We run maintenance for indoor substations, and I want a two-armed robot that takes our people out of the aisle in front of live metal-clad switchgear. It drives along the row, reads gauges, finds hot spots, and works the panels. They have 14 mm hexagon drive nuts (15 N m), bar knobs 8 mm thick and keys with 2.5 mm bows (4 N m), all between 0.8 and 1.7 m up. It also racks breakers: a 17 mm hexagon nut in a 70 mm opening, 820 mm up give or take 25, needing 30 N m. Two 8 mm pins stand 20 mm out, 89 mm below the nut's centre, one 38 mm to its right and one 30 mm to its left as you face it.

Aisles go down to 1.2 m, doors to 800 mm by 2 m. Floors are up to 5 mm out of plane, and raised panels limit us to 350 kg. With both arms stretched at a cabinet and 3 kg on each beyond its own tool, it must stand on a 5 degree slope or take a 150 N shove at shoulder height. I want 1 m/s in a clear aisle and four hours on a charge at 48 V. Whatever holds the energy is swapped by hand, no lift over 15 kg. Stop buttons on both long sides, please, and after a stop or with flat batteries one person must be able to free it. Arm ends follow ISO 9409-1-50-4-M6, so that our other tools fit.

We'll build 40 a year and want each under 85,000 euros in parts and labour. We repair them ourselves, down to a single bearing or board, so no sealed units that go away for weeks. We have a general machine, sheet metal and electronics shop, and the usual subcontractors for castings, forgings, mouldings, extrusions, gears, rubber and printed parts.

## Design

**What the cabinets ask for**

The breaker nut decides the layout first. An arm could rack it, but 30 N m at the nut plus about 5 N m of tool weight is more than a wrist joint of sensible size carries: the one I choose is rated at 31 N m. So racking gets its own drive, rated at 35 N m with a clutch at 47. It hooks on the cabinet's two pins, which take the torque once the 0.5 mm of play round them is used up; until then the stand and the chassis bear it. The arms keep the light work: a wrench of 18 N m for the 14 mm nuts and a key tool of 5 N m for knobs and keys.

The fittings lie within 500 mm of 1.3 m. With the shoulders fixed at 1,299 mm and about 820 mm from shoulder to wrist, every height is in range, and 650 mm of outward reach remains at the extremes. A lifting column would add guides and sag for nothing.

**Standing still on a bad floor**

In a 1.2 m aisle the robot must drive in lengthwise, then step sideways to a cabinet. Two driven wheels with castors would have to shuffle. Mecanum wheels can step sideways, but their small rollers climb every floor joint and slip, which spoils parking. I take four driven wheels, each steered through ±135 degrees. Turning a wheel on the spot, with twice its fair share of 300 kg, takes 0.7 × 1,470 N × 32 mm / 4 = 8 N m; the 4 to 1 gear stage gives 18. The four hubs push with 4 × 10 N m / 0.065 m = 615 N, against 256 N of slope at 5 degrees.

Sprung wheels would follow the floor, but a spring that gives 5 mm over the 480 mm track moves a tool at shoulder height by about 14 mm. Instead the front pair is rigid and the rear pair sits on a rocker. It swings 0.58 degrees, 3.3 mm at each wheel, so all four bear on a floor 6.6 mm out of plane. The rocker's beam is a solid steel bar of 20.5 kg, placed opposite the arms, where it also serves as ballast.

**The arms**

Two bought arms would be quick, but they are the sealed units that the brief rules out. I build twelve joints from two modules, six large and six small. Each has a strain wave reducer of 100 to 1, a frameless motor, a brake that holds without power, two encoder rings and a driver board. The encoder hubs unscrew, so brake, bearing and reducer come out without breaking a bond.

The worst case for J2 is the arm level with 3 kg at the wrench's tip, on estimated masses: 9.81 × (10 × 0.195 + 3.5 × 0.60 + 2 × 0.71 + 2 × 0.81 + 3 × 0.93 + 3 × 1.14) = 130 N m. J1 sees about 133, because J2 stands 127 mm off its axis. Motor and gear give 2.4 × 100 × 0.65 = 156 N m and the reducer allows 140, so 140 is the rating. That leaves J1 only 5 % on guessed masses, so it isn't yet shown to be enough. J3 needs about 60 of its 140. In the wrist, J4 carries about 21 N m and J5 about 15 under the load; when the wrench turns, J5 takes 18 plus 5. All stay below 31.

The upper arm is an 80 × 3 aluminium tube, bonded and pinned to its adapters. Its bored ends, with 2.5 mm of wall, see 130 N m / 11,400 mm³ = 11 MPa.

Both arms stretched forward put about 283 N m into the column. Its spine is a 120 × 4 square steel tube: about 6 MPa where cable holes cut both walls, and about 0.35 mm of droop at the tools. Stiffness sets this tube, not strength.

**Getting on to the breaker's nut**

Three covered ball screw slides carry the racking drive. One moves ±20 mm along the aisle for parking error, one lifts the socket from 610 to 860 mm, and one feeds it 180 mm toward the cabinet. The lifted parts weigh about 100 N, and the lift gives 250 N with a brake. The 58 mm socket has a funnel and floats 10 mm on a spring: if it lands on the nut's corners it gives way, then drops on once the drive has turned it into line. At the clutch's limit each pin takes at most 47 N m / 68 mm = 690 N, or 35 MPa on the 2.5 mm land of its eye.

**Forty a year**

The cost aim rules out hard tooling. There are 240 joint housings of each size a year, so they are sand cast in A356 and bored; die-casting dies would not pay back. The small shaped covers are laser-sintered PA12, painted. The two large column covers are thermoformed ABS, because shells of that size are dear to sinter. Box and skirt sides are folded 5052 sheet, chassis and spine welded S235 plate and tube. That asks for flat plates with tabs and slots, and for bearing seats on separate machined pieces. Steering gears are hobbed from C45. Shafts, flanges and caps are turned. Both tools stand on one design of coupler, which carries the ISO pattern.

**Power, stops and leads**

Two 48 V, 20 Ah packs hold 1.92 kWh, or 480 W for four hours. One pack would weigh over 20 kg; two weigh 11 kg each and slide on to blind-mate plugs. Stop buttons sit on the column and chassis on the cabinet side, and on the box's back. They drop two contactors in series. A release unit with cells of its own frees either arm or the wheels while its button is held.

Each arm's power and CAN leads run through the hollow joints. Tool power and Ethernet run outside in a 28 mm conduit with slack at shoulder, elbow and wrist. Four safety lidars and a contact edge guard the chassis, and a head with pan and tilt carries a zoom and a thermal camera.

Two lidars at opposite corners would cost less, but leave a wedge unseen along each long side, up to 220 mm wide past the edge. One at each corner leaves only a flat triangle, 65 mm deep at mid-length. At the right end the contact edge stands 50 mm further out, on a longer floor plate. Without that it would end 36 mm short of the right shoulder; with it, it leads the shoulder by 14 mm. The charging dock, which isn't drawn, has to reach 62 mm over it.

Unless the arms are folded and the lidar fields clear, the wheels keep to 0.05 m/s. If their brakes grip as hard as the hubs push, they slow the robot by (615 - 256) / 300 = 1.2 m/s² down a 5 degree slope. Stopping then takes 1 mm, and 5 mm more if the stop circuit needs 0.1 s: 6 of the edge's 10 mm. That counts on the drives to hold the speed until the brakes grip. If the robot rolls free for the last 50 ms, it needs 9.7 mm, and for the whole 0.1 s 17, so the brakes must grip within 50 ms of the torque going. From 0.15 m/s braking alone would take 9.4 mm and leave the circuit 4 ms. The price is slower parking: a sidestep of 265 mm takes 5.3 s.

**Building and opening it**

The chassis is welded, then the front wheel modules and the rocker go in from below. Top plate, racking unit, spine, electronics, box and head follow. Arms go on from the foot outward, with leads threaded joint by joint. The column's rear cover, the box lids and the deck close last, and come off with the arms in place.

**Check against the brief**

- Panel nuts, knobs and keys: ratings met, 18 and 5 N m. Heights are met by distance; the working poses are to be tested.
- Breaker: 35 N m, 610 to 860 mm, a 58 mm socket for the 70 mm opening and eyes placed to suit the pins, met. The buffer beside the socket reaches only 49 mm past the column's stop button, so the robot must park that close to rack, and further off for arm work.
- Gauges and hot spots: cameras provided, image quality to be tested.
- Aisle and door: 682 mm wide over the stop button and under 1.7 m high with the head tilted, met for the body. The arms' folded poses aren't in the model yet; they must be worked out, then tested.
- Floor: 6.6 mm, met.
- Mass: I budget 260 kg, but adding up the pieces comes nearer 300. Either is under 350, so met.
- Stability: I estimate 10 degrees or 220 N; to be tested.
- Arm load of 3 kg: within the ratings on estimated masses, but J1 uses 133 of its 140 N m, so to be tested. Before that the arm's pieces must be weighed and the sum redone; if it passes 140, the arm must be lightened.
- Speed: the hubs reach 1.2 m/s, but only lengthwise with arms folded and the lidar fields clear, so to be tested with the folded poses. Otherwise 0.05 m/s at most.
- Four hours: to be tested, once the mean draw over a shift has been worked out against the 480 W. Swap: 11 kg a pack, met.
- Stop buttons on both sides and the ISO flange: met. Freeing by hand: provided for arms and wheels, but the push it takes is to be tested. The racking feed has no release, only no brake; if its lug can't be pushed back off the pins by hand, it needs one.
- Repair by piece: not met throughout. A joint's brake, board and separate bearings come out singly, but reducers, servos, hub motors, slides and the tools' potted hubs are replaced as units, and a joint's motor together with its housing and shaft. That falls short of a single bearing or board, so the buyer must say whether spare units on the shelf will do.
- Cost: not costed, so the 85,000 euros stay open until parts and labour are added up. Two joint sizes, sand casting, and sintered and folded covers serve it.

Two tests decide whether the guarding is safe: the view between the four lidars, and the stopping distance down a 5 degree slope, from 0.05 m/s and from 1.2. If that comes to more than the edge's 10 mm, or the 800 mm that the lidars keep clear, the speed must be cut further.

Weak spots still open: no arm joint has a hard stop, so the controller alone limits harness twist; stops or an independent limit must be added. The conduit bends on only about 70 mm at the right elbow, and on less at the left shoulder and wrist; these loops must be widened unless the conduit's maker allows that in motion. Lug, spacer and drive plate are reamed together, so they are replaced as a set, along with the carrier welded to the plate. That is part of the question on spares.

The model that follows can't be released until both tests are passed, the other open points above are closed and the buyer has answered on spares.

design.py (build123d, millimetres) builds the pieces and their assembly, and ends with product, the parts list, where each made piece names the folder of its shop programs. Its other words: bodies: what moves as one, the first standing still; joins: how the copies of a body hold; joints: a tree, each at 0 in the pose drawn; stops: copies that meet at the end of a range; couples: gears, screws, belts and cables; rolls: how it runs on the floor; springs: their two ends; cables: drawn only; order: each copy with the way it comes from, and how far; show: about six seconds of the product at work; along: threaded on before the wire is fixed; yearly: how many are made in a year; spec: the ratings, loads, sizes and flows of such a product; drives: what moves each axis; tools: tool points with their payload; tolerances: datums, sizes and fits that matter, by piece. Part 1 of 6:

FILE: design.py
"""Dual-arm switchgear robot: steered chassis, equipment box, column, two six-axis arms with their tools, and a camera head."""

import math
from contextlib import contextmanager
from functools import cache
from types import SimpleNamespace as Sizes

from build123d import *


# ---------------------------------------------------------------- sizes: fastenings
PITCH = {2.5: 0.45, 3: 0.5, 4: 0.7, 5: 0.8, 6: 1, 8: 1.25, 12: 1.75}
CLEAR = {2.5: 2.9, 3: 3.4, 4: 4.5, 5: 5.5, 6: 6.6, 8: 9}
CAP_HEAD = {2.5: 4.5, 3: 5.5, 4: 7, 5: 8.5, 6: 10, 8: 13}
COUNTERBORE = {2.5: 5, 3: 6, 4: 8, 5: 10, 6: 11}
KEY = {2.5: 2, 3: 2.5, 4: 3, 5: 4, 6: 5, 8: 6}
SUNK_HEAD = 2.24  # ISO 10642: head diameter over thread diameter
TAPPING, TAPPING_PILOT, TAPPING_CLEAR = 3.5, 2.8, 4
EDGE_BREAK = 0.3  # on cut edges that a hand meets; the solids keep them square
BUTTON_HOLE = 22.3  # IEC 60947-5-1 panel hole
GLAND, GLAND_PITCH, CONDUIT = 20, 1.5, 28
SHAFT_KEY = {8: Sizes(w=3, l=14, top=5.2, way=5.4), 12: Sizes(w=4, l=18, top=7.5, way=7.8), 14: Sizes(w=5, l=18, top=9, way=9.3)}  # DIN 6885 A, h9 wide; top and way are measured from the axis
SPRING_PIN = Sizes(d=5, l=24, wall=1, slot=0.6)  # ISO 8752
SPANNER_PLAY = 0.15  # ISO 691: a socket's opening over the nut's size
CLINCH, LUG_NUT = Sizes(thread=4, hole=5.4, d=7.9, h=2, shank=0.9), Sizes(thread=5, hole=6.4, d=8.7, h=2, shank=0.9)
CABLE_GLAND, CABLE_GLAND_H = 12, 22
LID_GROMMET, GROMMET_WALL, GROMMET_LIP = 8, 1.5, 2

# ---------------------------------------------------------------- sizes: chassis
SKIRT_X, SKIRT_Y, SKIRT_R, SKIRT_Z = 445, 320, 100, 58.5
WAIST_X, WAIST_Y, WAIST_CUT_Y = 388, 265, 120
COVER, COVER_BEND, COVER_SEAM = 3, 4.5, 329
FLOOR_Z, MID_Z, PLATE = 50, 172, 8  # floor plate and middle plate
FLOOR_TOP, MID_TOP = FLOOR_Z + PLATE, MID_Z + PLATE
SHELF = MID_TOP + COVER
MID_X, MID_Y, MID_R = 425, 300, 85
WALLS, WALL_T, WALL_Y, WALL_TAB, WALL_TABS = (-235, 0, 235), 6, 285, 50, (-170, 0, 170)
TOP_Z, TOP_T = 298, 10
DECK_Z = TOP_Z + TOP_T
POSTS, POST_D, POST_SPIGOT = [(-240, -225), (-60, -225), (-265, 225), (60, 225), (265, 225)], 25, (12, 6)  # four more stand under the spine
HATCH_X, HATCH_Y, BAY_WINDOW = [(-55, 110), (235, 385)], (-85, 135), Sizes(w=110, l=400, y=-70)  # openings in the box's floor, and under each pack
BUMPER_OUT, BUMPER_Z, RAIL_H = 15, (33, 55), 25
BUMPER_REACH = 50  # the contact edge stands out this much further at the right end, past the shoulder
BUMPER_X, BUMPER_PLACE = SKIRT_X + BUMPER_REACH / 2, Pos(BUMPER_REACH / 2, 0)  # its two halves are alike, and turned about their own middle
RAIL_SCREWS_X, RAIL_SCREWS_Y, RAIL_SCREW_Z, RAIL_LEAD = (50, 220), (-180, 0, 180), sum(BUMPER_Z) / 2, 8
BUMPER_CARRIER = Sizes(t=3.5, h=14, lip=0.8, neck=1.5)  # the rubber clips over its lips
SEAM_STRIP, SEAM_SCREW_X, SEAM_SCREW_Z = Sizes(w=25, t=4, h=112, x=332), 339, (78, 163)
SIDE_SCREWS, SIDE_SCREW_Y = (-255, 255), 293
CORNER_SCREWS = [(408, 40), (408, 150)]
LIDAR, LIDAR_D, LIDAR_H, LIDAR_EARS = (388, 243), 72, 47, [(-42, 22), (14, -45)]
LIDAR_TURN = -80  # in a mirrored corner, so that the blind quarter faces the chassis there too
BATTERY_X, BATTERY_W, BATTERY_H, BATTERY_L = 127, 176, 88, 500
BATTERY_SOCKET = Sizes(w=50, z=(95, 120), deep=8)  # in the pack's back
DOCK = Sizes(w=80, y=BATTERY_L - SKIRT_Y + 12.5, deep=24, top=125, screws=28, hole_y=180)
GUIDE, GUIDE_PLAY, GUIDE_L, GUIDE_END, GUIDE_SCREWS, LEAD_IN = 12, 1, 485, 170, (20, 235, 450), (3, 15)
KEEPER = Sizes(h=25, l=260, end=-55, screws=(20, 225))
FRONT_W, FRONT_Z, FRONT_SCREW, FRONT_SCREW_Z = 194, (61, 173), 82, 159
HANDLE_X, HANDLE_Z, HANDLE_T, MOUNT_W, MOUNT_H, GRIP_H = 59, 110, 6, 42, 30, 14
FINGER_Z, FINGER_DEEP = (72, 142), 35  # the pocket behind the grip
START_Z, CHASSIS_STOP_X, POWER_X, POD_BUTTON_Z = 102, -200, -147, 275
POD_X, POD_SLANT, POD_Z, POD_DEEP, POD_SCREWS, POD_SCREW_Z = (88, 318), 22, 254, 22, (102, 292), 284
BAR_X, BAR_Z, BAR_DEEP, BAR_SCREW, BAR_SCREW_Z, BAR_EYES, BAR_EYE_Z = 147, (187, 233), 50, 122, 209, (-45, 45), 221
VENT_X, VENT_W, VENT_Z, VENT_PITCH, VENTS = (213, 266), 36, 197, 6, 10
BAR_PORT, END_STRIP = (45, 243), Sizes(y=153, z=148, lip=14, t=2)
MAIN_SWITCH, REAR_EYE_Z = (150, 240), 250  # in the rear cover, seen from behind
LAMP_Z, LAMP_H, LAMP_ARC = 114, 14, (7, 83)
END_NOTCH, END_NOTCH_Z, END_SCREW, CONTACT_Z, CONTACT_T = 68, 116, 58, (70, 87, 104), 2.5
FLOOR_END_SCREW_X, DRIVER_NOTCH = 412, 20  # a driver comes down to these screws through notches in the middle plate
LIDAR_HOLE, END_HOLE, BUMPER_HOLE, BOX_HOLE, DECK_GLANDS = (404, 243), (345, -60), (410, -95), (172, 20), [(-205, 150), (-175, 150)]  # cable ways
CHASSIS_HOLE_D, BOX_HOLE_D, SOCKET_PITCH = 40, 60, 15

WHEEL_X, WHEEL_Y, WHEEL_D, WHEEL_W, AXLE_END = 325, 240, 130, 48, 51  # wheel modules
FORK_T, FORK_W, FORK_IN, FORK_TOP, FORK_LOW, FORK_PCD = 5, 60, 33, 138, 45, 60
LEAD_ARCH = 290  # a hub's lead lies free from its groove to its driver, in an arch this high, and takes the steering's twist on 380 or more
DROP_OUT, LEAD_GROOVE, LEAD_HOLE, SERVO_HOLE = (10.2, WHEEL_D / 2 + 6 - FORK_LOW), (6, 5.5), 24, 50
MODULE, GEAR_TEETH, PINION_TEETH, GEAR_Z, GEAR_W, BACKLASH = 1.5, 72, 18, 148, 11, 0.1
GEAR_HUB, GEAR_BORE, PINION_HUB, PINION_SCREW_Z = 101, 36, 22, 142
STEER_CENTRES = MODULE * (GEAR_TEETH + PINION_TEETH) / 2
GUARD = Sizes(gear=60.5, pinion=20, wall=2.5, low=144.5, gap=2, ear=4, screws=(-40, 220), screw_r=67)
SLEW = Sizes(bore=35, d=95, w=15, inner=45, outer=83, split=66, step=0.3)
MODULE_Z, MODULE_SCREW = 160, (62, 30)  # the underside of the plates that carry the modules
SLEW_Z, SERVO_Z = MODULE_Z - SLEW.w, MODULE_Z + PLATE
MODULE_PLATE, WHEEL_WELL = [(22, -92), (70, -38), (70, 38), (24, 62)], [(23, -94), (72, -39), (72, 40), (20, 69)]  # half outlines
ROCKER = Sizes(y=248, w=60, h=90, l=490, play=0.3, screws=[(230, -16), (230, 16), (100, 0)])
DOUBLER = Sizes(l=520, w=52, t=5)
ROCKER_BUSH, ROCKER_PIN = Sizes(bore=20, d=26, l=20, flange=32, t=3), Sizes(head=48, t=5, pcd=36)
ROCKER.top = MODULE_Z - DOUBLER.t
ROCKER.z, ROCKER.half = ROCKER.top - ROCKER.h / 2, ROCKER.w / 2 + ROCKER_BUSH.t + ROCKER.play  # its axis' height, and from its middle to each wall
ROCKER.swing = round(math.degrees((MID_Z - SERVO_Z) / (WHEEL_X + MODULE_PLATE[1][0])), 2)
STEER_SERVO = Sizes(d=42, l=105, boss=25, pcd=35, screw=4, start=45, shaft=12, out=29)

# ---------------------------------------------------------------- sizes: box, deck and column
BODY_X, BODY_Y, BOX_R, DECK_R = 440, 300, 80, 40
BOX_LEFT, BOX_LEFT_R, BOX_TOP, BOX_T, FRAME_T, LID_T = -115, 14, 971, 2, 6, 6
SERVICE_X, SERVICE_END, SERVICE_SCREWS, SERVICE_SCREW_Z = -57, 268, (-200, 200), (378, 938)
LOWER_FRAME_W, UPPER_FRAME_W = 47, 24
FRAME_SCREWS = [(405, -200), (405, 200), (160, 265), (-80, 200), (-80, -200)]
LID_SCREWS = [(427, -190), (427, 190), (200, 287), (144, 287), (-102, 240), (-102, -240)]
ANTENNA, REAR_STOP = (300, 30), (-45, 900)  # on the lid, and in the box's back
RELEASE_BUTTONS = [(REAR_STOP[0], 830 - 50 * k) for k in range(4)]  # under the rear stop button: left arm, right arm, wheels, creep
BOX_LAMP_Z, BOX_LAMP_H, BOX_LAMP_ARC = 920, 26, (22, 62)
STATUS_Y, STATUS_Z, STATUS_W, STATUS_H, STATUS_PITCH = 148, 844, 52, 116, 56
DECK_H, DECK_OPEN_X, DECK_OPEN_Y = 49, (-365, -135), 252
DECK_SCREWS = [(-405, 50), (-405, 265), (-150, 276)]
COLUMN_X, COLUMN_FRONT, COLUMN_SEAM, COLUMN_BACK = 172, -320, -160, -74
COLUMN_FLAT, COLUMN_CORNER = 84, (152, -300.5)
COLUMN_LOW, COLUMN_TOP, COLUMN_R, COLUMN_WALL = 865, 1512, 12, 3
COLUMN_SHOULDER, COLUMN_RIDGE, RIDGE_R = (1392, 1415), 92, 7
SHOULDER, SHOULDER_Z, SPLAY = (170, -233), 1299, 15  # where the first axis leaves the column's side
STRIPE_W, STRIPE_Z, STRIPE_T, STRIPE_R, STRIPE_RAMP = 122, (1013, 1490), 2, 20, 15
GRILLE_W, GRILLE_Z, FLUTES, FLUTE_Z, FLUTE_W = 104, (346, 827), range(-35, 36, 10), (545, 809), 5
STOP_Z, COLUMN_GLAND = 1085, (-28, 1140)
COVER_SCREWS = [(x, z) for x in (-38, 38) for z in (1045, 1200)]
SPINE_Y, SPINE_W, SPINE_WALL, SPINE_FOOT, SPINE_TOP = -197, 120, 4, 12, 1228  # spine and shoulder box
SPINE_SCREWS = [(x, y) for x in (-78, 78) for y in (-45, 70)]
STAY_Z, STAY_T, FASCIA_SCREW = (326, 850), 10, 52
CHEEK_W, CHEEK_H, CHEEK_T, CHEEK_TAB = 112, 126, 10, 70
ROOF_Z = SPINE_TOP + PLATE + CHEEK_H
PANEL_X, PANEL_Y, PANEL_H, PANEL_T, PANEL_BEND, PANEL_SCREWS = (-40, 360), 150, 640, 6, 9, (0, 160, 320)

# ---------------------------------------------------------------- sizes: arms
UPPER_ARM, FOREARM, FLANGE = 390, 324, 100
FOOT_L, FOOT_GAP, FOOT_PCD, FOOT_PILOT, FOOT_DOWEL = 58, 3, 64, 40, 30
ADAPTER_L, ADAPTER_LAP, TUBE_D, TUBE_WALL = 50, 28, 80, 3
TUBE_SEAT, GLUE_GAP, TUBE_PIN = 75, 0.15, Sizes(d=4, l=6, z=21)  # the tube's bored ends, and the pins that clock its adapters
ELBOW = Sizes(shoulder=41.5, depth=41, heel=76, round=44, blend=10, reach=105, root=74, port=69, spigot=62, bore=52, wall=5, radials=12)
FOREARM_BORE, UPPER_CLAMP, FOREARM_CLAMP, CLAMP_W, CLAMP_T = 60, 118, 126, 13, 3.5
ISO_FLANGE = Sizes(d=63, pcd=50, recess=31.5, dowel=6)  # ISO 9409-1-50-4-M6
FLANGE_RINGS = (18, 25)
STANDOFF_ANGLES, STANDOFF, UPPER_STANDOFF, BOARD_T, PLUG_H = (60, 180, 300), 22, 12, 1.6, 7
LEAD_ANGLE, LEAD_PITCH, MOTOR_PLUG, TEACH_PADS, UNDER_BOARD, SHIELD_NOTCH = 90, 6, (22, 8), (0, -12), 3.5, 10
MOTOR_NOTCH, BRAKE_NOTCH, NOTCH_DEEP, BRAKE_MOUTH = Sizes(angle=135, w=8), Sizes(angle=-90, w=5), 5, 10  # the leads pass the board's rim to sockets on its top
BOARD_GROMMET = Sizes(x=-0.7, wall=1, lip=1)  # it lies toward the socket that the harness comes from
ENCODER_T, HUB_PITCH, HUB_PILOT, HUB_PLAY, HUB_LIP = 2, 0.5, 2, 0.02, 1  # the encoder rings and their screwed hubs
HUB_FLANGE, HUB_PIN = 7, 2.5  # a motor hub's flange over its ring's bore, and its two holes for a pin spanner
READ_HEAD = Sizes(w=6, l=10, gap=0.4)  # it reaches down from the board to its ring; the gap is gauged, and trimmed by shims under the board, which aren't drawn
NONIUS = {"iC-MU": (1.28, 3.6), "iC-MU150": (1.5, 3.6), "iC-MU200": (2, 4)}  # a reader's pole width, and the distance between its ring's two tracks
PLUG_PITCH, PLUG_PEG, PEG_INSET = 3, 4.7, 2.15  # Micro-Fit 3.0 socket: its pegs from the mouth, and from the outer contacts

# A joint's z runs from its output to its cap
LARGE = Sizes(
    name="Large", d=112, mouth=-55.5, rear=55, top=74, cap_round=4,
    port=106, shoulder=58, spigot=98, skirt=11.5, pocket=82, pocket_floor=55, slot=20, slot_floor=46, slot_rise=30, radial=4, radials=12,
    face=-69, ring=13, output=-51, output_d=72, output_pcd=57, screw=4, screws=12, output_screw=12, reducer_screw=18,
    seat=-30, flange=104, flange_t=9, flange_pcd=95, body=86, body_end=-6, input=-1, input_d=44, input_pcd=35.5, input_bore=26, input_screw=(3, 20),
    stator=85, stack=(1.5, 24.5), winding=5.5, gap_d=63, rotor=51, rib=82, cavity=102, ledge=31,
    bearing=(25, 37, 7), bearing_z=26, rings=(28.8, 33.2), shield=4, shield_d=46, brake=76, brake_t=14, brake_pcd=62, brake_screw=(3, 18), hub=24, flats=21, tail=20, tail_l=7,
    shaft_bore=16, tube=(15, 11), tube_stock=17, steady=(24, 5), steady_ring=17.9, motor_ring=(55, 41), output_ring=(34, 19), standoff_r=46, board=100, board_hole=15, lead_r=42, contacts=5, harness=6, plug_reach=24,
    readers=(("iC-MU", 64), ("iC-MU150", 32)), rated=140, peak=204, speed=180)
SMALL = Sizes(
    name="Small", d=84, mouth=-51.5, rear=41, top=57, cap_round=3.5,
    port=79, shoulder=44, spigot=71, skirt=8.5, pocket=59, pocket_floor=41.5, slot=12, slot_floor=33, slot_rise=22, radial=3, radials=8,
    face=-62, ring=10, output=-47.5, output_d=54, output_pcd=40, screw=3, screws=8, output_screw=12, reducer_screw=14,
    seat=-29.5, flange=76.5, flange_t=7, flange_pcd=69, body=61, body_end=-9.5, input=-5, input_d=31, input_pcd=25, input_bore=19, input_screw=(2.5, 16),
    stator=60, stack=(-3, 7), winding=4.5, gap_d=43, rotor=33, rib=57.5, cavity=76, ledge=13,
    bearing=(17, 26, 5), bearing_z=13, rings=(19.9, 23.1), shield=7, shield_d=53, brake=52, brake_t=10, brake_pcd=45, brake_screw=(2.5, 16), hub=16, flats=14.4, tail=14, tail_l=5,
    shaft_bore=11, tube=(10, 7.5), tube_stock=11.5, steady=(15, 4), steady_ring=11.6, motor_ring=(43, 31), output_ring=(28, 14), standoff_r=33.3, board=74.4, board_hole=11, lead_r=31, contacts=3, harness=4.8, plug_reach=15,
    readers=(("iC-MU200", 32), ("iC-MU", 32)), rated=31, peak=70, speed=220)
RIM_T, CAP_SPIGOT, PORT_BLEND, SPIGOT_PLAY, BEARING_FIT = 4, 4.5, 5, 0.08, 0.012
CAP_GAP = 1.2  # the seam under a cap takes a screwdriver's blade, which prises it off its O-ring
TUBE_PLAY, TUBE_LEDGE = 0.02, 1.5  # the centre tube's seat in its flange
for J in (LARGE, SMALL):
    J.offset = J.shoulder - J.face  # from one axis' crossing to the next
    J.web = J.face + J.skirt
    J.reducer_thread = J.reducer_screw - J.flange_t + 2 * PITCH[J.screw]
    J.brake_z = J.ledge + J.shield
    J.board_z = J.ledge + RIM_T + STANDOFF
    J.rotor_seat = min(J.stack[1] + 2, J.bearing_z - 1.5)  # where the shaft steps down to its bearing
    J.steady_z = J.rotor_seat - 3 - J.steady[1]  # the bearing in the motor shaft that steadies the centre tube
    J.cap_inside = J.board_z + BOARD_T + UPPER_STANDOFF
    J.tail_z = J.brake_z + 5  # the shoulder behind the brake's hub, on which the motor's encoder hub seats
    J.shaft_end = J.tail_z + J.tail_l
    J.ring_z = J.board_z - UNDER_BOARD - ENCODER_T  # both encoder rings lie at this height
    J.tube_end = J.ring_z + ENCODER_T + 1
    J.hub_flats = J.output_ring[1] - 2  # on the output's hub, for a spanner of 17 or 12
    J.reader_r = [pairs * NONIUS[chip][0] / math.pi - NONIUS[chip][1] / 2 for chip, pairs in J.readers]  # motor and output: midway between the tracks, the outer of which has so many pole pairs

POSE = {"left": (-4, 167, -57, -65, -98, 167.5), "right": (146, -93, 33, -138, -169, 138)}
CENTRE = (0, 180, 180, 180, 0, 0)  # the middle of each joint's travel
TRAVEL = (360, 175, 175, 175, 360, 360)  # the joints' own; the controller keeps the arms off the body and within the conduit's slack
CLAMP_TURN = {"left": (-90, -120, -30), "right": (120, 120, 132)}

# ---------------------------------------------------------------- sizes: tools, head and racking unit
SENSOR_D, SENSOR_H, SENSOR_TURN = 75, 28, 22.5  # its tool side's holes are turned against its arm side's
DOWEL_L, DOWEL_OUT = 12, 4  # ISO 2338
DIAMOND = Sizes(w=5, l=9, under=0.03)  # a diamond pin's head is ground to e8, and relieved to a rhombus that leaves two lands of 1.8
PIN_COLLAR, PIN_SEAT, SENSOR_PIN = Sizes(d=8, t=1.5), Sizes(d=8.5, depth=1.7), 11  # its collar lies sunk in a seat, shut in by the piece that it clocks
COUPLER = Sizes(d=86, t=6, bore=20, spigot=4, pcd=76, pin=16, play=0.06)  # the disc between an arm's flange and its tool; the play of its spigots takes up the scatter of the dowel holes
WRENCH_SERVO = Sizes(name="Wrench servo", d=56, l=62, boss=35, pcd=46, screw=4, start=0, shaft=12, out=28, rated=18, peak=34, speed=120)  # the wrist bears its torque and the tool's weight together
KEY_SERVO = Sizes(name="Tool servo", d=42, l=72, boss=25, pcd=35, screw=4, start=45, shaft=8, out=22, rated=5, peak=12, speed=360)
WRENCH = Sizes(name="Wrench", x=(-59, 59), y=56, h=100, axis=54, nose=176, camera=(-25, 72), servo=WRENCH_SERVO, hub=24, bore=30, hub_z=25, screw_angle=75)
KEY_TOOL = Sizes(name="Key tool", x=(-62, 50), y=45, h=70, axis=35, nose=90, camera=(0, 29), servo=KEY_SERVO, hub=20, bore=22, hub_z=44, screw_angle=45)
TOOL_WALL, TOOL_SIDE, TOOL_LID, TOOL_CORNER = 6, 5, 3, 12  # floor and front, sides and back, lid, and the pocket's corners
NOSE_PCD, NOSE_FLANGE, NOSE_T = 58, 68, 6.5
SPINDLE_D, SPINDLE_HUB_L, SOCKET_SEAT, NOSE_BUSH, NOSE_SPIGOT, PILOT_PLAY = 14, 28, 14, (18, 12), 3, 0.02
WRENCH_SOCKET = Sizes(d=26, l=44, across=14, deep=15, funnel=3, bore=SPINDLE_D, seat=SOCKET_SEAT)
KEY_SOCKET = Sizes(d=30, l=28, slots=(8.5, 3), deep=12, lead_in=2)
TOOL_HUB = Sizes(deep=27, w=38, h=16, y=-4, screws=12, inlet=20, outlets=10, pitch=13)  # its inlet faces the gland, its three outlets the lid
INLET_PLUG, OUTLET_PLUG = Sizes(nose=10, deep=8, d=11, l=18), Sizes(nose=7, deep=6, d=9, l=10, boot=6, reach=9, z=7)
PLUG_KEY, PLUG_PLAY, PLUG_END_ROOM, TOOL_CABLE = Sizes(w=1.5, h=1), 0.1, 0.5, 7  # a plug seats on its shoulder, with room round its nose and under it
for T in (WRENCH, KEY_TOOL):
    T.gland = T.x[0] + TOOL_SIDE + TOOL_HUB.inlet, T.hub_z
SENSOR_GLAND, CAMERA_HOLE = (-28, 25), 8
BELL_D, BELL_BORE, BELL_Z, BELL_SCREW_Z = 70, 32, 28, 57
WRIST_CAMERA = Sizes(w=42, l=50, lens=(34, 22), screws=14)
MAST_SCREWS, LID_HOLE = [(0, 16), (24, 16), (12, 50)], (26, 32)
HEAD_Z, HEAD_HALF, HEAD_Y, POD_W, POD_H, FACE_T, HEAD_WALL = 1614, 52, (-52, 60), 70, 84, 11, 3
CHIN = Sizes(z=-10, y=-30, r=8)  # the slope under the brow: its upper edge, and its foot
BRIM, POD_LAMP, BROW_ARCH = 9, Sizes(d=5, x=-14, z=14), Sizes(drop=14, run=22, tip=3, r=25)
FACE_SPIGOT, FACE_SCREW = 3, Sizes(z=34, boss=9, deep=14, head=7.5, sunk=2)  # two screws hold each face with its camera
NECK_D, NECK_TOP, PAN_H, PAN_FLANGE, PAN_SCREW, PAN_PCD = 50, 1556, 44, 72, 29, 30
TILT_D, TILT_FLANGE, TILT_PCD, TILT_OUT, TILT_OUT_PCD, POD_GAP = 52, 68, 60, 30, 20, 2
RACK_X, RACK_Y, RACK_Z, RACK_POD_X, RACK_POD_Z, RACK_WALL = (-356, -292), (-200, 30), (492, 684), -442, 584, 4
RACK_DRIVE = Sizes(d=62, l=180, boss=32, pcd=52, screw=5, start=0, shaft=14, out=32)
RACK_AXIS, RACK_SOCKET = (-400, 630), Sizes(d=58, l=46, out=42, across=17, play=0.3, funnel=8)
FLOAT = Sizes(travel=10, side=1.5, neck=40, neck_l=23, slot=10, rim=4, room=46)  # the socket gives way along its axis and to every side
DRIVER = Sizes(d=26, collar=38, collar_z=(7, 15), nose=6)  # the hub that turns the socket by a cross pin
DRIVER_PIN = Sizes(d=8, l=40, wall=1.5, slot=1)  # ISO 8752
SOCKET_SPRING = Sizes(wire=2, outer=35, coils=3, free=38, seat=1)  # 21 N at rest and 36 N pushed home
RACK_SCREWS = [(y, z) for y in (-145, 18) for z in (504, 672)]
REACTION_SCREWS, REACTION_Z, REACTION_T = (-428, -372), 597, 6
LUG_DOWEL_Z, LUG_TOP, LUG_SPACER = 611, 620, Sizes(w=73, z=(590, 618))
DOOR_BUFFER = Sizes(d=12, h=10, thread=4, stud=5, at=(-442, 603))
LUG_EYES, LUG_EYE_Z, LUG_EYE, LUG_FUNNEL = (-438, -370), 541, 9, 16  # for pins of 8
CARRIER_T, CARRIER_END, CARRIER_GLAND = 5, 82, (-35, 510)
DRIVE_PLATE = Sizes(t=6, gap=36, tab=40, tabs=(540, 636))  # it stands back from the case's front by the gap, which holds the socket's spring
RACK_SOCKET.z = DRIVE_PLATE.t + DRIVE_PLATE.gap + RACK_SOCKET.out - RACK_SOCKET.l  # its back, from the drive's face
DRIVER.pin_z = RACK_SOCKET.z + FLOAT.rim + DRIVER_PIN.d / 2
SOCKET_SPRING.fitted = RACK_SOCKET.z + SOCKET_SPRING.seat - DRIVER.collar_z[1]
SLIDE = Sizes(w=60, h=33, end=26, carriage=80, table=9, channel=(10, 20.5), wall=6, slot=(10, 14), axis=15)
FEED = Sizes(stroke=180, rest=180, motor=(42, 70), front=-198, z=590, plate=8)  # toward the cabinet
TRIM = Sizes(stroke=40, rest=20, motor=(28, 50), x=-260, y=16)  # across
LIFT = Sizes(stroke=250, rest=230, motor=(28, 50))  # it takes the socket from 610 to 860 above the floor, and parks at 630
RACK_PORT_Z = 820  # the height of a breaker's racking nut
for S in (FEED, TRIM, LIFT):
    S.l, S.middle = 2 * SLIDE.end + SLIDE.carriage + S.stroke, SLIDE.end + S.rest + SLIDE.carriage / 2
FEED.x = RACK_X[1] + CARRIER_T + SLIDE.h
STAND_X, STAND, STAND_FOOT = FEED.x + FEED.plate + SLIDE.h, Sizes(deep=40, w=80, wall=4), Sizes(t=10, rim=6)
STAND.z = DECK_Z + SLIDE.h + STAND_FOOT.t, FEED.z + LIFT.middle

LOW, HIGH = (Align.CENTER, Align.CENTER, Align.MIN), (Align.CENTER, Align.CENTER, Align.MAX)


# ---------------------------------------------------------------- features
def sin(angle):
    return math.sin(math.radians(angle))


def cos(angle):
    return math.cos(math.radians(angle))


def outline(points, plane=Plane.XY):
    """A closed sketch through points; a third number rounds that corner, or chamfers it if negative."""
    if sum(a[0] * b[1] - b[0] * a[1] for a, b in zip(points, [*points[1:], points[0]])) < 0:
        points = points[::-1]
    with BuildSketch(plane) as sketch:
        Polygon(*[p[:2] for p in points], align=None)
        for x, y, size in (p for p in points if len(p) == 3 and p[2]):
            corner = sketch.vertices().sort_by_distance((x, y, 0))[0]
            fillet(corner, size) if size > 0 else chamfer(corner, -size)
    return sketch.sketch


def turned(points, mode=Mode.ADD):
    """Revolves a section of (diameter, z, corner) about Z."""
    revolve(outline([(p[0] / 2, *p[1:]) for p in points], Plane.XZ), Axis.Z, mode=mode)


def bent(path, t, plane=Plane.XY):
    """The section of a sheet of thickness t along its middle line; a corner's third number is its inside radius."""
    ways = [(Vector(*b[:2]) - Vector(*a[:2])).normalized() for a, b in zip(path, path[1:])]
    sides = [], []
    for k, p in enumerate(path):
        before, after = ways[max(k - 1, 0)], ways[min(k, len(ways) - 1)]
        mitre = Vector(-(before + after).Y, (before + after).X) / (1 + before.dot(after)) * t / 2
        for side, sign in zip(sides, (1, -1)):
            inside = before.cross(after).Z * sign > 0
            side.append((p[0] + sign * mitre.X, p[1] + sign * mitre.Y, p[2] + t * (not inside) if len(p) == 3 else 0))
    return outline(sides[0] + sides[1][::-1], plane)


def block(x, y, z, mode=Mode.ADD):
    """A box between two values on each axis."""
    with Locations((sum(x) / 2, sum(y) / 2, sum(z) / 2)):
        Box(abs(x[1] - x[0]), abs(y[1] - y[0]), abs(z[1] - z[0]), mode=mode)


def facing(point, way):
    """A place on a face whose z looks out along way."""
    return Plane(origin=point, z_dir=way).location


def ring(pcd, count, z, start=0, down=False):
    """Places on a bolt circle."""
    return [Rot(0, 0, start + 360 * k / count) * Pos(pcd / 2, 0, z) * Rot(180 * down, 0, 0) for k in range(count)]


def radial(d, count, z, start=0):
    """Places round a barrel, looking outward."""
    return [Rot(0, 0, start + 360 * k / count) * Pos(d / 2, 0, z) * Rot(0, 90, 0) for k in range(count)]


def drill(places, d, depth, above=0):
    with Locations(*[at * Pos(0, 0, above) for at in places]):
        Cylinder(d / 2, depth + above, align=HIGH, mode=Mode.SUBTRACT)


def tap(places, d, depth, blind=False, above=0):
    """Threads at their major diameter; a blind one is drilled three pitches deeper."""
    drill(places, d, depth, above)
    if blind:
        drill(places, d - PITCH[d], depth + 3 * PITCH[d])


def ream(places, d, depth):
    """Blind reamed holes; the drill goes on past the reamer."""
    drill(places, d, depth)
    drill(places, d - 0.2, depth + 0.3 * d + 0.5)


def sink(places, d, depth, above=0):
    """Clearance holes for countersunk screws."""
    drill(places, CLEAR[d], depth, above)
    with Locations(*[at * Pos(0, 0, 0.2) for at in places]):
        Cone(CLEAR[d] / 2, SUNK_HEAD * d / 2 + 0.2, (SUNK_HEAD * d - CLEAR[d]) / 2 + 0.2, align=HIGH, mode=Mode.SUBTRACT)


def keyway(d, z):
    """A hub's keyway on +x, for a shaft of diameter d."""
    block((0, SHAFT_KEY[d].way), (-SHAFT_KEY[d].w / 2 - 0.02, SHAFT_KEY[d].w / 2 + 0.02), z, Mode.SUBTRACT)


def on_top(points, z):
    return [Pos(x, y, z) for x, y in points]


def on_front(points, y, way=-1):
    return [facing((x, y, z), (0, way, 0)) for x, z in points]


def on_side(points, x, way=1):
    return [facing((x, y, z), (way, 0, 0)) for y, z in points]


def shifted(at, places, z=0):
    return [at * place * Pos(0, 0, z) for place in places]


# ---------------------------------------------------------------- standard parts
@cache
def make_screw(standard, d, length):
    with BuildPart() as screw:
        tip = [(0, -length), (d, -length, -0.1 * d)]
        if standard == "ISO4762":
            top, key = d, KEY[d]
            turned(tip + [(d, 0), (CAP_HEAD[d], 0), (CAP_HEAD[d], top, -0.08 * d), (0, top)])
        elif standard == "ISO10642":
            top, key = 0, 0.65 * d
            turned(tip + [(d, -(SUNK_HEAD - 1) * d / 2), (SUNK_HEAD * d, 0), (0, 0)])
        elif standard == "ISO7380":
            top, key = 0.55 * d, 0.62 * d
            turned(tip + [(d, 0), (1.9 * d, 0), (1.9 * d, 0.08 * d), (1.45 * d, 0.38 * d), (0.8 * d, top), (0, top)])
        elif standard == "ISO4026":
            top, key = 0, d / 2
            turned(tip + [(d, 0), (0, 0)])
        else:
            top, key = 0.83 * d, d / 2
            turned([(0, -length), (0.2 * d, -length), (d, 0.8 * d - length), (d, 0), (1.9 * d, 0), (1.9 * d, 0.48 * d), (1.3 * d, top), (0, top)])
        with BuildSketch(Plane.XY.offset(top)):
            RegularPolygon(key / 2, 6, major_radius=False)
        extrude(amount=-0.4 * d, mode=Mode.SUBTRACT)
    return screw.part


@cache
def make_nut(d, across, height):
    with BuildPart() as nut:
        with BuildSketch():
            RegularPolygon(across / 2, 6, major_radius=False)
            Circle(d / 2, mode=Mode.SUBTRACT)
        extrude(amount=height)
    return nut.part


@cache
def make_standoff(d, across, length, stud):
    with BuildPart() as standoff:
        with BuildSketch():
            RegularPolygon(across / 2, 6, major_radius=False)
        extrude(amount=length)
        Cylinder(d / 2, stud, align=HIGH)
        drill([Pos(0, 0, length)], d, 2.5 * d)
    return standoff.part


@cache
def make_ring(outside, bore, height):
    """A bearing's ring, a bush or a plain collar."""
    with BuildPart() as part:
        Cylinder(outside / 2, height, align=LOW)
        Hole(bore / 2)
    return part.part


@cache
def make_o_ring(bore, cord):
    with BuildPart() as seal:
        Torus((bore + cord) / 2, cord / 2)
    return seal.part


def make_stop_button(head):
    with BuildPart() as button:
        turned([(0, -42), (21, -42), (21, -16), (22, -16), (22, 0), (29.5, 0), (29.5, 8), (20, 8), (20, 12), (head, 12), (head, 24, 5), (0, 25)])
    return button.part


def make_push_button():
    with BuildPart() as button:
        turned([(0, -30), (20, -30), (20, -14), (22, -14), (22, 0), (27, 0), (27, 3, -1), (19, 3), (19, 4.5, 0.8), (0, 4.5)])
    return button.part


def make_main_switch():
    """It goes into its panel from behind; z = 0 is the panel's back."""
    with BuildPart() as switch:
        turned([(0, -45), (44, -45, -2), (44, 0), (22, 0), (22, 12), (12, 12), (12, 2), (0, 2)])
    return switch.part


def make_main_switch_knob():
    with BuildPart() as knob:
        with BuildSketch(Plane.XY.offset(13)):
            SlotOverall(46, 14)
        extrude(amount=16)
        turned([(0, 2), (12.04, 2, -0.5), (12.04, 13), (0, 13)])
    return knob.part


def make_antenna():
    with BuildPart() as antenna:
        turned([(0, -14), (GLAND, -14), (GLAND, 0), (54, 0), (54, 16, 8), (0, 16)])
    return antenna.part


def make_grommet(hole, t):
    bore, d, lip = hole - 2 * GROMMET_WALL, hole + 2 * GROMMET_LIP, GROMMET_WALL
    with BuildPart() as grommet:
        turned([(bore, lip), (d, lip, 1), (d, 0), (hole, 0), (hole, -t), (d, -t), (d, -t - lip, 1), (bore, -t - lip)])
    return grommet.part


def make_board_grommet(J):
    """It keeps the harness off the edge of the board's hole; its mouths are rounded."""
    G, hole, t = BOARD_GROMMET, J.board_hole, BOARD_T
    bore, d = hole - 2 * G.wall, hole + 2 * G.lip
    with BuildPart() as grommet:
        turned([(bore, G.wall, 1.2), (d, G.wall), (d, 0), (hole, 0), (hole, -t), (d, -t), (d, -t - G.wall), (bore, -t - G.wall, 1.2)])
    return grommet.part


def make_dowel(d, length):
    with BuildPart() as dowel:
        turned([(0, 0), (d, 0, -0.5), (d, length, -0.5), (0, length)])
    return dowel.part


def make_diamond_pin(length, head):
    """Beside a spigot it only clocks: its head bears along y, and is free along x, toward the spigot."""
    d, x, y = ISO_FLANGE.dowel, DIAMOND.w / 2, DIAMOND.l / 2
    seat, ground = length - head - PIN_SEAT.depth, d - DIAMOND.under
    with BuildPart() as pin:
        turned([(0, 0), (d, 0, -0.5), (d, seat), (PIN_COLLAR.d, seat), (PIN_COLLAR.d, seat + PIN_COLLAR.t), (ground, seat + PIN_COLLAR.t), (ground, length, -0.4), (0, length)])
        with BuildSketch(Plane.XY.offset(length)):
            Circle(d)
            Polygon((x, 0), (0, y), (-x, 0), (0, -y), mode=Mode.SUBTRACT)
        extrude(amount=-head, mode=Mode.SUBTRACT)
    return pin.part


def make_spring_pin(P):
    with BuildPart() as pin:
        bore = P.d - 2 * P.wall
        turned([(bore, 0), (P.d, 0, -0.4), (P.d, -P.l, -0.4), (bore, -P.l)])
        block((-P.slot / 2, P.slot / 2), (-P.d, 0), (-P.l, 0), Mode.SUBTRACT)
    return pin.part


def make_clinch_nut(C):
    with BuildPart() as nut:
        turned([(C.thread, -C.shank), (C.hole, -C.shank), (C.hole, 0), (C.d, 0), (C.d, C.h), (C.thread, C.h)])
    return nut.part


def make_cable_gland():
    with BuildPart() as gland:
        turned([(5.2, -8), (CABLE_GLAND, -8), (CABLE_GLAND, 5.5), (16.7, 5.5), (16.7, 16), (CABLE_GLAND, CABLE_GLAND_H), (5.2, CABLE_GLAND_H)])
        add(make_nut(CABLE_GLAND, 15, 3.5))
    return gland.part


def make_conduit_gland():
    with BuildPart() as gland:
        turned([(14, -11), (GLAND, -11), (GLAND, 0), (34, 0), (34, 8), (31, 8), (31, 12), (35, 12), (35, 30, -2), (CONDUIT + 0.5, 30), (CONDUIT + 0.5, 10), (14, 10)])
    return gland.part


def make_cased_unit(w, h, deep):
    """An electronic unit in its finned case, with an ear at each side and sockets along its lower edge."""
    with BuildPart() as unit:
        Box(w, h, deep, align=LOW)
        chamfer(unit.edges().filter_by(Axis.Z), 3)
        Box(w + 28, min(h, 30), 2, align=LOW)
        drill(on_top([(-w / 2 - 8, 0), (w / 2 + 8, 0)], 2), CLEAR[4], 2)
        with Locations((0, 0, deep)), GridLocations(12, 0, int(w // 12) - 1, 1):
            Box(5, h, 6, mode=Mode.SUBTRACT)
        with Locations((0, -h / 2, deep / 2)), GridLocations(SOCKET_PITCH, 0, w // SOCKET_PITCH, 1):
            Box(10, 8, 10, mode=Mode.SUBTRACT)
    return unit.part


def servo_screws(S, z=0):
    return ring(S.pcd, 4, z, S.start)


def make_gear_servo(S):
    """Brushless motor, encoder and gearhead in one case, below its face at z = 0."""
    seam = -0.45 * S.l
    with BuildPart() as case:
        turned([(0, -S.l), (S.d, -S.l, -1.5), (S.d, seam - 1), (S.d - 2, seam), (S.d, seam + 1), (S.d, 0), (S.boss, 0), (S.boss, 2.5), (S.shaft + 0.1, 2.5), (S.shaft + 0.1, -12), (0, -12)])
        tap(servo_screws(S), S.screw, 10)
    return case.part


def make_servo_shaft(S):
    d, length, key = S.shaft, S.out, SHAFT_KEY[S.shaft]
    with BuildPart() as shaft:
        turned([(0, -11.9), (d, -11.9), (d, length, -0.5), (0, length)])
        with BuildSketch(Plane.YZ):  # the key comes with the shaft
            with Locations((0, length - 2 - key.l / 2)):
                SlotOverall(key.l, key.w, rotation=90)
        extrude(amount=key.top)
    return shaft.part


# ---------------------------------------------------------------- arm joints
def port_holes(J, d):
    """The radial screws of a side port, on diameter d."""
    return shifted(Rot(0, 90, 0), radial(d, J.radials, J.shoulder + J.skirt / 2, 180 / J.radials))


def ring_holes(J, d, z):
    return radial(d, J.radials, z, 180 / J.radials)


def reducer_screws(J, z, down=True):
    return ring(J.flange_pcd, J.screws, z, 180 / J.screws, down)


def output_screws(J, z, down=True):
    return ring(J.output_pcd, J.screws, z, 180 / J.screws, down)


def standoff_places(J, z):
    return [Rot(0, 0, angle) * Pos(J.standoff_r, 0, z) for angle in STANDOFF_ANGLES]


def housing_bore(J):
    """The housing's stepped bore, from the mouth to the cap, as (diameter, z)."""
    return [(J.flange + 0.5, J.mouth), (J.flange + 0.5, J.seat), (J.body + 0.03, J.seat), (J.body + 0.03, J.body_end + 0.5), (J.rib, J.body_end + 0.5), (J.rib, J.stack[0]),
            (J.stator + 0.05, J.stack[0]), (J.stator + 0.05, J.ledge), (J.cavity, J.ledge), (J.cavity, J.rear - CAP_SPIGOT - 0.5), (J.d - 4, J.rear - CAP_SPIGOT - 0.5), (J.d - 4, J.rear)]


def housing_tee(J):
    """The barrel and its side port, blended; both run on past their ends."""
    with BuildPart() as tee:
        Cylinder(J.d / 2, 2 * J.d, rotation=(0, 0, 180))
        revolve(outline([(0, 0), (0, J.port / 2), (J.d, J.port / 2), (J.d, 0)]), Axis.X)
        fillet(tee.edges().filter_by(GeomType.BSPLINE), PORT_BLEND)
    return tee.part


def make_housing(J):
    end, spigot = J.shoulder + J.skirt - 0.5, J.spigot - SPIGOT_PLAY
    with BuildPart() as housing:
        add(housing_tee(J))
        block((-J.d, J.shoulder), (-J.d, J.d), (J.mouth, J.rear), Mode.INTERSECT)
        revolve(outline([(J.shoulder, 0), (J.shoulder, spigot / 2), (end, spigot / 2, -0.5), (end, 0)]), Axis.X)
        bore = housing_bore(J)
        turned([(0, J.mouth), (bore[0][0] + 1, J.mouth), (bore[0][0], J.mouth + 0.5), *bore[1:-1], (bore[-1][0], J.rear - 0.4), (bore[-1][0] + 0.8, J.rear), (0, J.rear)], Mode.SUBTRACT)
        drill([facing((end, 0, 0), (1, 0, 0))], J.pocket, end - J.pocket_floor)
        with BuildSketch(Plane.YZ.offset(J.slot_floor)):  # the harness leaves the rear chamber here
            with Locations((0, J.slot_rise / 2)):
                SlotCenterToCenter(J.slot_rise, J.slot, rotation=90)
        extrude(amount=J.pocket_floor - J.slot_floor, mode=Mode.SUBTRACT)
        tap(port_holes(J, J.spigot), J.radial, (J.spigot - J.pocket) / 2 + 1)
        tap(reducer_screws(J, J.seat), J.screw, J.reducer_thread, blind=True)
        tap(standoff_places(J, J.ledge), 3, 6.5, blind=True)
    return housing.part


def seal_seat(J):
    """The side of an output flange that faces its reducer: a boss with an O-ring groove, the pilot recess, and the centre tube's seat."""
    boss, groove, back = J.flange - 0.1, J.flange - 3, J.output + 1
    return [(J.port, J.face + J.ring, -0.4), (boss, J.face + J.ring), (boss, back - 3.9), (groove, back - 3.9), (groove, back - 1.2), (boss, back - 1.2), (boss, back, -0.4),
            (J.output_d + 0.04, back, -0.3), (J.output_d + 0.04, J.output), (J.tube[0] + TUBE_PLAY, J.output, -0.3), (J.tube[0] + TUBE_PLAY, J.web + TUBE_LEDGE),
            (J.tube[1], J.web + TUBE_LEDGE)]


def make_output_flange(J):
    with BuildPart() as flange:
        turned([(J.tube[1], J.web, -0.8), (J.spigot, J.web), (J.spigot, J.face, -0.4), (J.port, J.face, -0.4), *seal_seat(J)])
        drill(output_screws(J, J.web), CLEAR[J.screw], J.output - J.web)
        sink(ring_holes(J, J.port, J.face + J.skirt / 2), J.radial, (J.port - J.spigot) / 2 + 0.5)
    return flange.part


def flange_dowel():
    return ring(ISO_FLANGE.pcd, 1, -FLANGE, 90, down=True)


def make_tool_flange():
    J, recess = SMALL, ISO_FLANGE.recess
    rings = [(J.port - less, z + along - FLANGE) for z in FLANGE_RINGS for less, along in ((0, 0), (1.2, 0), (1.2, 2), (0, 2))]
    with BuildPart() as flange:
        turned([(J.tube[1], J.web, -0.8), (recess, J.web), (recess, -FLANGE, -0.5), (ISO_FLANGE.d, -FLANGE, -0.5), (ISO_FLANGE.d, 5 - FLANGE), (J.port, 13 - FLANGE), *rings, *seal_seat(J)])
        screws = output_screws(J, -FLANGE)
        drill(screws, COUNTERBORE[J.screw], FLANGE + J.web)
        drill(screws, CLEAR[J.screw], FLANGE + J.output)
        tap(ring(ISO_FLANGE.pcd, 4, -FLANGE, 45, down=True), 6, 12, blind=True)
        ream(flange_dowel(), ISO_FLANGE.dowel, DOWEL_L - DOWEL_OUT)
        drill(flange_dowel(), PIN_SEAT.d, PIN_SEAT.depth)
    return flange.part


def make_reducer_housing(J):
    front = J.output + 2.5
    with BuildPart() as case:
        turned([(J.output_d + 0.2, front), (J.body, front, -0.5), (J.body, J.seat - J.flange_t), (J.flange, J.seat - J.flange_t, -0.4), (J.flange, J.seat), (J.body, J.seat), (J.body, J.body_end, -0.8),
                (J.input_bore + 5.2, J.body_end), (J.input_bore + 5.2, J.output + 15.1), (J.output_d + 0.2, J.output + 15.1)])
        drill(reducer_screws(J, J.seat, False), CLEAR[J.screw], J.flange_t)
    return case.part


def make_reducer_output(J):
    with BuildPart() as disc:
        turned([(J.input_bore + 5.2, J.output), (J.output_d, J.output, -0.4), (J.output_d, J.output + 15), (J.input_bore + 5.2, J.output + 15)])
        tap(output_screws(J, J.output), J.screw, 8)
    return disc.part


def make_reducer_input(J):
    with BuildPart() as shaft:
        turned([(J.input_bore, J.output + 1), (J.input_bore + 5, J.output + 1), (J.input_bore + 5, J.body_end + 0.1), (J.input_d, J.body_end + 0.1), (J.input_d, J.input, -0.3), (J.input_bore, J.input)])
        tap(ring(J.input_pcd, 3, J.input), J.input_screw[0], J.input - J.body_end - 0.1)
    return shaft.part


def make_stator(J):
    low, high = J.stack
    with BuildPart() as stator:
        outer, inner = J.rib - 2, J.gap_d + 2.6
        turned([(inner, low - J.winding, -1.2), (outer, low - J.winding, -1.2), (outer, low), (J.stator, low), (J.stator, high), (outer, high), (outer, high + J.winding, -1.2), (inner, high + J.winding, -1.2),
                (inner, high), (J.gap_d, high), (J.gap_d, low), (inner, low)])
        with Locations((0, 0, (low + high) / 2)), PolarLocations(J.gap_d / 2, 18):
            Box(2.4, 1.2, high - low, mode=Mode.SUBTRACT)
    return stator.part


def make_rotor(J):
    low, high = J.stack
    with BuildPart() as rotor:
        turned([(J.rotor, low - 2), (J.gap_d - 1.2, low - 2), (J.gap_d - 1.2, high + 2), (J.rotor, high + 2)])
        with Locations((0, 0, (low + high) / 2)), PolarLocations(J.gap_d / 2 - 0.6, 20):
            Box(4, 0.5, high - low + 4, mode=Mode.SUBTRACT)
    return rotor.part


def shaft_screws(J):
    """Where the heads of the screws that hold the motor shaft on the reducer's input bear."""
    return ring(J.input_pcd, 3, J.input - (J.input - J.body_end - 1) + J.input_screw[1])

def make_motor_shaft(J):
    low, high = J.stack[0] - 2, J.rotor_seat
    seat, collar, tail = J.bearing[0] + 0.006, J.bearing[0] + 2.5, J.tail_z
    (steady, width), z = J.steady, J.steady_z
    with BuildPart() as shaft:
        turned([(J.shaft_bore, z + width + 0.5), (steady - 2, z + width + 0.5), (steady - 2, z + width), (steady - BEARING_FIT, z + width), (steady - BEARING_FIT, z), (steady + 1, z - 1),
                (steady + 1, J.input), (J.input_d + 0.03, J.input), (J.input_d + 0.03, J.input - 2.5, -0.3), (J.rotor + 4, J.input - 2.5, -0.3), (J.rotor + 4, low), (J.rotor - 0.04, low),
                (J.rotor - 0.04, high, -0.5), (collar, high), (collar, J.bearing_z), (seat, J.bearing_z), (seat, J.brake_z, -0.3), (J.hub - 0.04, J.brake_z), (J.hub - 0.04, tail, -0.2),
                (J.tail, tail), (J.tail, J.shaft_end, -0.4), (J.shaft_bore, J.shaft_end, -0.3)])
        for side in (-1, 1):  # flats for the brake's hub
            block((-J.hub, J.hub), (side * (J.flats / 2 - 0.03), side * J.hub), (J.brake_z + 0.5, tail), Mode.SUBTRACT)
        d = J.input_screw[0]
        drill(shaft_screws(J), COUNTERBORE[d], 0, above=high - shaft_screws(J)[0].position.Z)
        drill(shaft_screws(J), CLEAR[d], J.input_screw[1] - 1)
    return shaft.part


def make_end_shield(J):
    """The bearing floats in its hub, which stands into the large joint's rotor, and behind the small joint's rim."""
    seat, bore, rim, top = J.bearing_z + J.bearing[2] + 0.3, J.bearing[1] + BEARING_FIT, J.cavity - SPIGOT_PLAY, J.ledge + RIM_T
    front = [(J.shield_d, J.bearing_z, -0.4), (J.shield_d, J.ledge)] if J.bearing_z < J.ledge else []
    back = [(J.shield_d, top), (J.shield_d, J.brake_z, -0.4)] if J.brake_z > top else []
    with BuildPart() as shield:
        turned([(bore, J.bearing_z, -0.4), *front, (rim, J.ledge, -0.4), (rim, top), *back, (J.rings[1], J.brake_z), (J.rings[1], seat), (bore, seat)])
        with BuildSketch(Plane.XY.offset(top)):  # a notch for the harness, and a slot for the motor's plug
            with Locations((J.slot_floor + 13, 0)):
                SlotCenterToCenter(20, SHIELD_NOTCH)
            with Locations((0, J.lead_r)):
                SlotOverall(*MOTOR_PLUG)
        extrude(amount=-RIM_T, mode=Mode.SUBTRACT)
        drill(standoff_places(J, J.ledge + RIM_T), CLEAR[3], RIM_T)
        tap(ring(J.brake_pcd, 3, J.brake_z), J.brake_screw[0], J.shield)
    return shield.part


def make_brake_body(J):
    z, inner = J.brake_z, J.brake_pcd - 8
    with BuildPart() as body:
        turned([(J.hub + 6.2, z), (J.brake, z), (J.brake, z + J.brake_t, -0.8), (J.hub + 6.2, z + J.brake_t), (J.hub + 6.2, z + 4.6), (inner, z + 4.6), (inner, z + 1.9), (J.hub + 6.2, z + 1.9)])
        drill(ring(J.brake_pcd, 3, z + J.brake_t), CLEAR[J.brake_screw[0]], J.brake_t)
    return body.part


def make_brake_disc(J):
    z = J.brake_z
    with BuildPart() as disc:
        turned([(0, z + 0.5), (J.hub + 6, z + 0.5), (J.hub + 6, z + 2), (J.brake_pcd - 9, z + 2), (J.brake_pcd - 9, z + 4.5), (0, z + 4.5)])
        with BuildSketch(Plane.XY.offset(z)):
            Circle(J.hub / 2)
            Rectangle(J.hub, J.flats, mode=Mode.INTERSECT)
        extrude(amount=J.brake_t, mode=Mode.SUBTRACT)
    return disc.part


def hub_threads(J, output):
    """Diameter of an encoder hub's thread, and from where to where it engages; a plain pilot lies below it."""
    return (J.tube[0], J.shaft_end + 0.5 + HUB_PILOT, J.tube_end - 1) if output else (J.tail, J.tail_z + HUB_PILOT, J.shaft_end)


def hub_flats(across, z):
    for side in (-1, 1):
        block((-across, across), (side * across / 2, side * across), z, Mode.SUBTRACT)


def motor_hub_section(J):
    (d, pilot, end), spigot, neck = hub_threads(J, False), J.motor_ring[1] - 0.05, J.output_ring[1]
    sleeve, flange, low, z = J.hub + 5, J.motor_ring[1] + HUB_FLANGE, J.brake_z + J.brake_t + 0.5, J.ring_z
    return [(d + HUB_PLAY, J.tail_z, -0.2), (sleeve, J.tail_z, -0.3), (sleeve, low), (flange, low, -0.3), (flange, z), (spigot, z), (spigot, z + 1, -0.2), (spigot - 2, z + 1), (spigot - 2, z - 0.5),
            (neck + 6, z - 0.5), (neck + 6, z - 1.5), (neck + 2, z - 1.5), (neck + 2, end), (d, end), (d, pilot), (d + HUB_PLAY, pilot)]


def hub_pin_holes(J):
    """In the floor inside the ring's spigot, where a pin spanner reaches them from above."""
    return ring((J.output_ring[1] + J.motor_ring[1]) / 2 + 2, 2, J.ring_z - 0.5)


def make_motor_encoder_hub(J):
    """It screws on to the motor shaft's tail, against its shoulder, and comes off with its ring to free brake and bearing."""
    with BuildPart() as hub:
        turned(motor_hub_section(J))
        drill(hub_pin_holes(J), HUB_PIN, J.ring_z - J.tail_z)
    return hub.part


def tube_nose(J):
    """The centre tube's end, turned below its thread's root."""
    return J.tube[0] - 0.7


def output_hub_section(J):
    (d, pilot, end), neck, z, top = hub_threads(J, True), J.output_ring[1] - 0.05, J.ring_z, J.tube_end + HUB_LIP
    low, core = pilot - HUB_PILOT, d - HUB_PITCH
    return [(d + HUB_PLAY, low, -0.3), (neck, low, -0.3), (neck, z - 1), (neck + 4, z - 1), (neck + 4, z), (neck, z), (neck, top, -0.2), (J.tube[1], top, -0.6), (J.tube[1], J.tube_end),
            (core, J.tube_end), (core, end), (d, end), (d, pilot), (d + HUB_PLAY, pilot)]


def make_output_encoder_hub(J):
    """It screws on to the centre tube until its lip meets the tube's end, which sets the ring's air gap and squares it."""
    with BuildPart() as hub:
        turned(output_hub_section(J))
        hub_flats(J.hub_flats, (J.ring_z + ENCODER_T, J.board_z))
    return hub.part


def make_centre_tube(J):
    """It brings the output's angle back to the board, and keeps the harness off the motor shaft."""
    d, collar, low, (_, _, end), nose = J.tube[0] - BEARING_FIT, J.tube_stock, J.web + TUBE_LEDGE, hub_threads(J, True), tube_nose(J)
    with BuildPart() as tube:
        turned([(J.tube[1], low, -0.3), (d, low, -0.3), (d, J.output + 1), (collar, J.output + 1), (collar, J.steady_z - 0.1), (d, J.steady_z - 0.1), (d, end - 0.4), (nose, end), (nose, J.tube_end),
                (J.tube[1], J.tube_end, -0.2)])
    return tube.part


def make_steady_ring(J, outer):
    d, width = J.steady
    return make_ring(d, J.steady_ring + 0.4, width) if outer else make_ring(J.steady_ring, J.tube[0], width)


def board_notch(J):
    """Width and floor of the notch by which the harness passes the board."""
    return 12, J.board / 2 - 2 * J.harness - 2


def harness_drops(J):
    """Where the harness passes the board: at the far side of the centre tube, and in the notch."""
    return (J.tube[1] - J.harness) / 2 - 0.1, (J.board - J.harness) / 2 + 0.3


def plug_mouths(J):
    """Where the two sockets open: one toward the centre tube, one toward the notch. A plug stands 7 out, and its leads bend behind it."""
    return [x - J.plug_reach for x in harness_drops(J)]


def board_face(J):
    """The board's outline, with its notches for the harness and for the leads of motor and brake."""
    w, floor = board_notch(J)
    with BuildSketch(mode=Mode.PRIVATE) as face:
        Circle(J.board / 2)
        with Locations((floor + 10, 0)):
            RectangleRounded(20, w, 2, mode=Mode.SUBTRACT)
        for notch in (MOTOR_NOTCH, BRAKE_NOTCH):
            with Locations(Rot(0, 0, notch.angle) * Pos(J.board / 2, 0)):
                RectangleRounded(2 * NOTCH_DEEP, notch.w, 2, mode=Mode.SUBTRACT)
        with Locations((BOARD_GROMMET.x, 0)):
            Circle(J.board_hole / 2, mode=Mode.SUBTRACT)
    return face.sketch


def make_driver_board(J):
    with BuildPart() as board:
        extrude(board_face(J), BOARD_T)
        drill(standoff_places(J, BOARD_T), 3.2, BOARD_T)
        drill(on_top([(mouth - PLUG_PEG, side * (J.contacts * PLUG_PITCH / 2 - PEG_INSET)) for mouth in plug_mouths(J) for side in (-1, 1)], BOARD_T), 3, BOARD_T)
        drill(on_top([(k * LEAD_PITCH, J.lead_r) for k in (-1, 0, 1)], BOARD_T), 2.1, BOARD_T)
    return board.part


def make_cap(J, button=False):
    spigot, groove, inside, low = J.d - 4 - SPIGOT_PLAY, J.d - 6.5, J.board + 1, J.rear - CAP_SPIGOT
    dish = 36.4 if button else 2 * J.standoff_r - 12
    with BuildPart() as cap:
        turned([(0, J.cap_inside), (inside, J.cap_inside), (inside, low), (spigot, low, -0.3), (spigot, low + 1.2), (groove, low + 1.2), (groove, low + 3.3), (spigot, low + 3.3), (spigot, J.rear + CAP_GAP),
                (J.d, J.rear + CAP_GAP, -0.3), (J.d - 2, J.top, J.cap_round), (dish, J.top, -0.3), (dish, J.top - 0.8), (0, J.top - 0.8)])
        sink(standoff_places(J, J.top), 3, J.top - J.cap_inside)
        if button:
            drill([Pos(0, 0, J.top)], 5, J.top - J.cap_inside)
    return cap.part


def make_teach_button():
    with BuildPart() as button:
        turned([(0, 0), (36, 0), (36, 2, 0.8), (0, 2.4)])
    return button.part
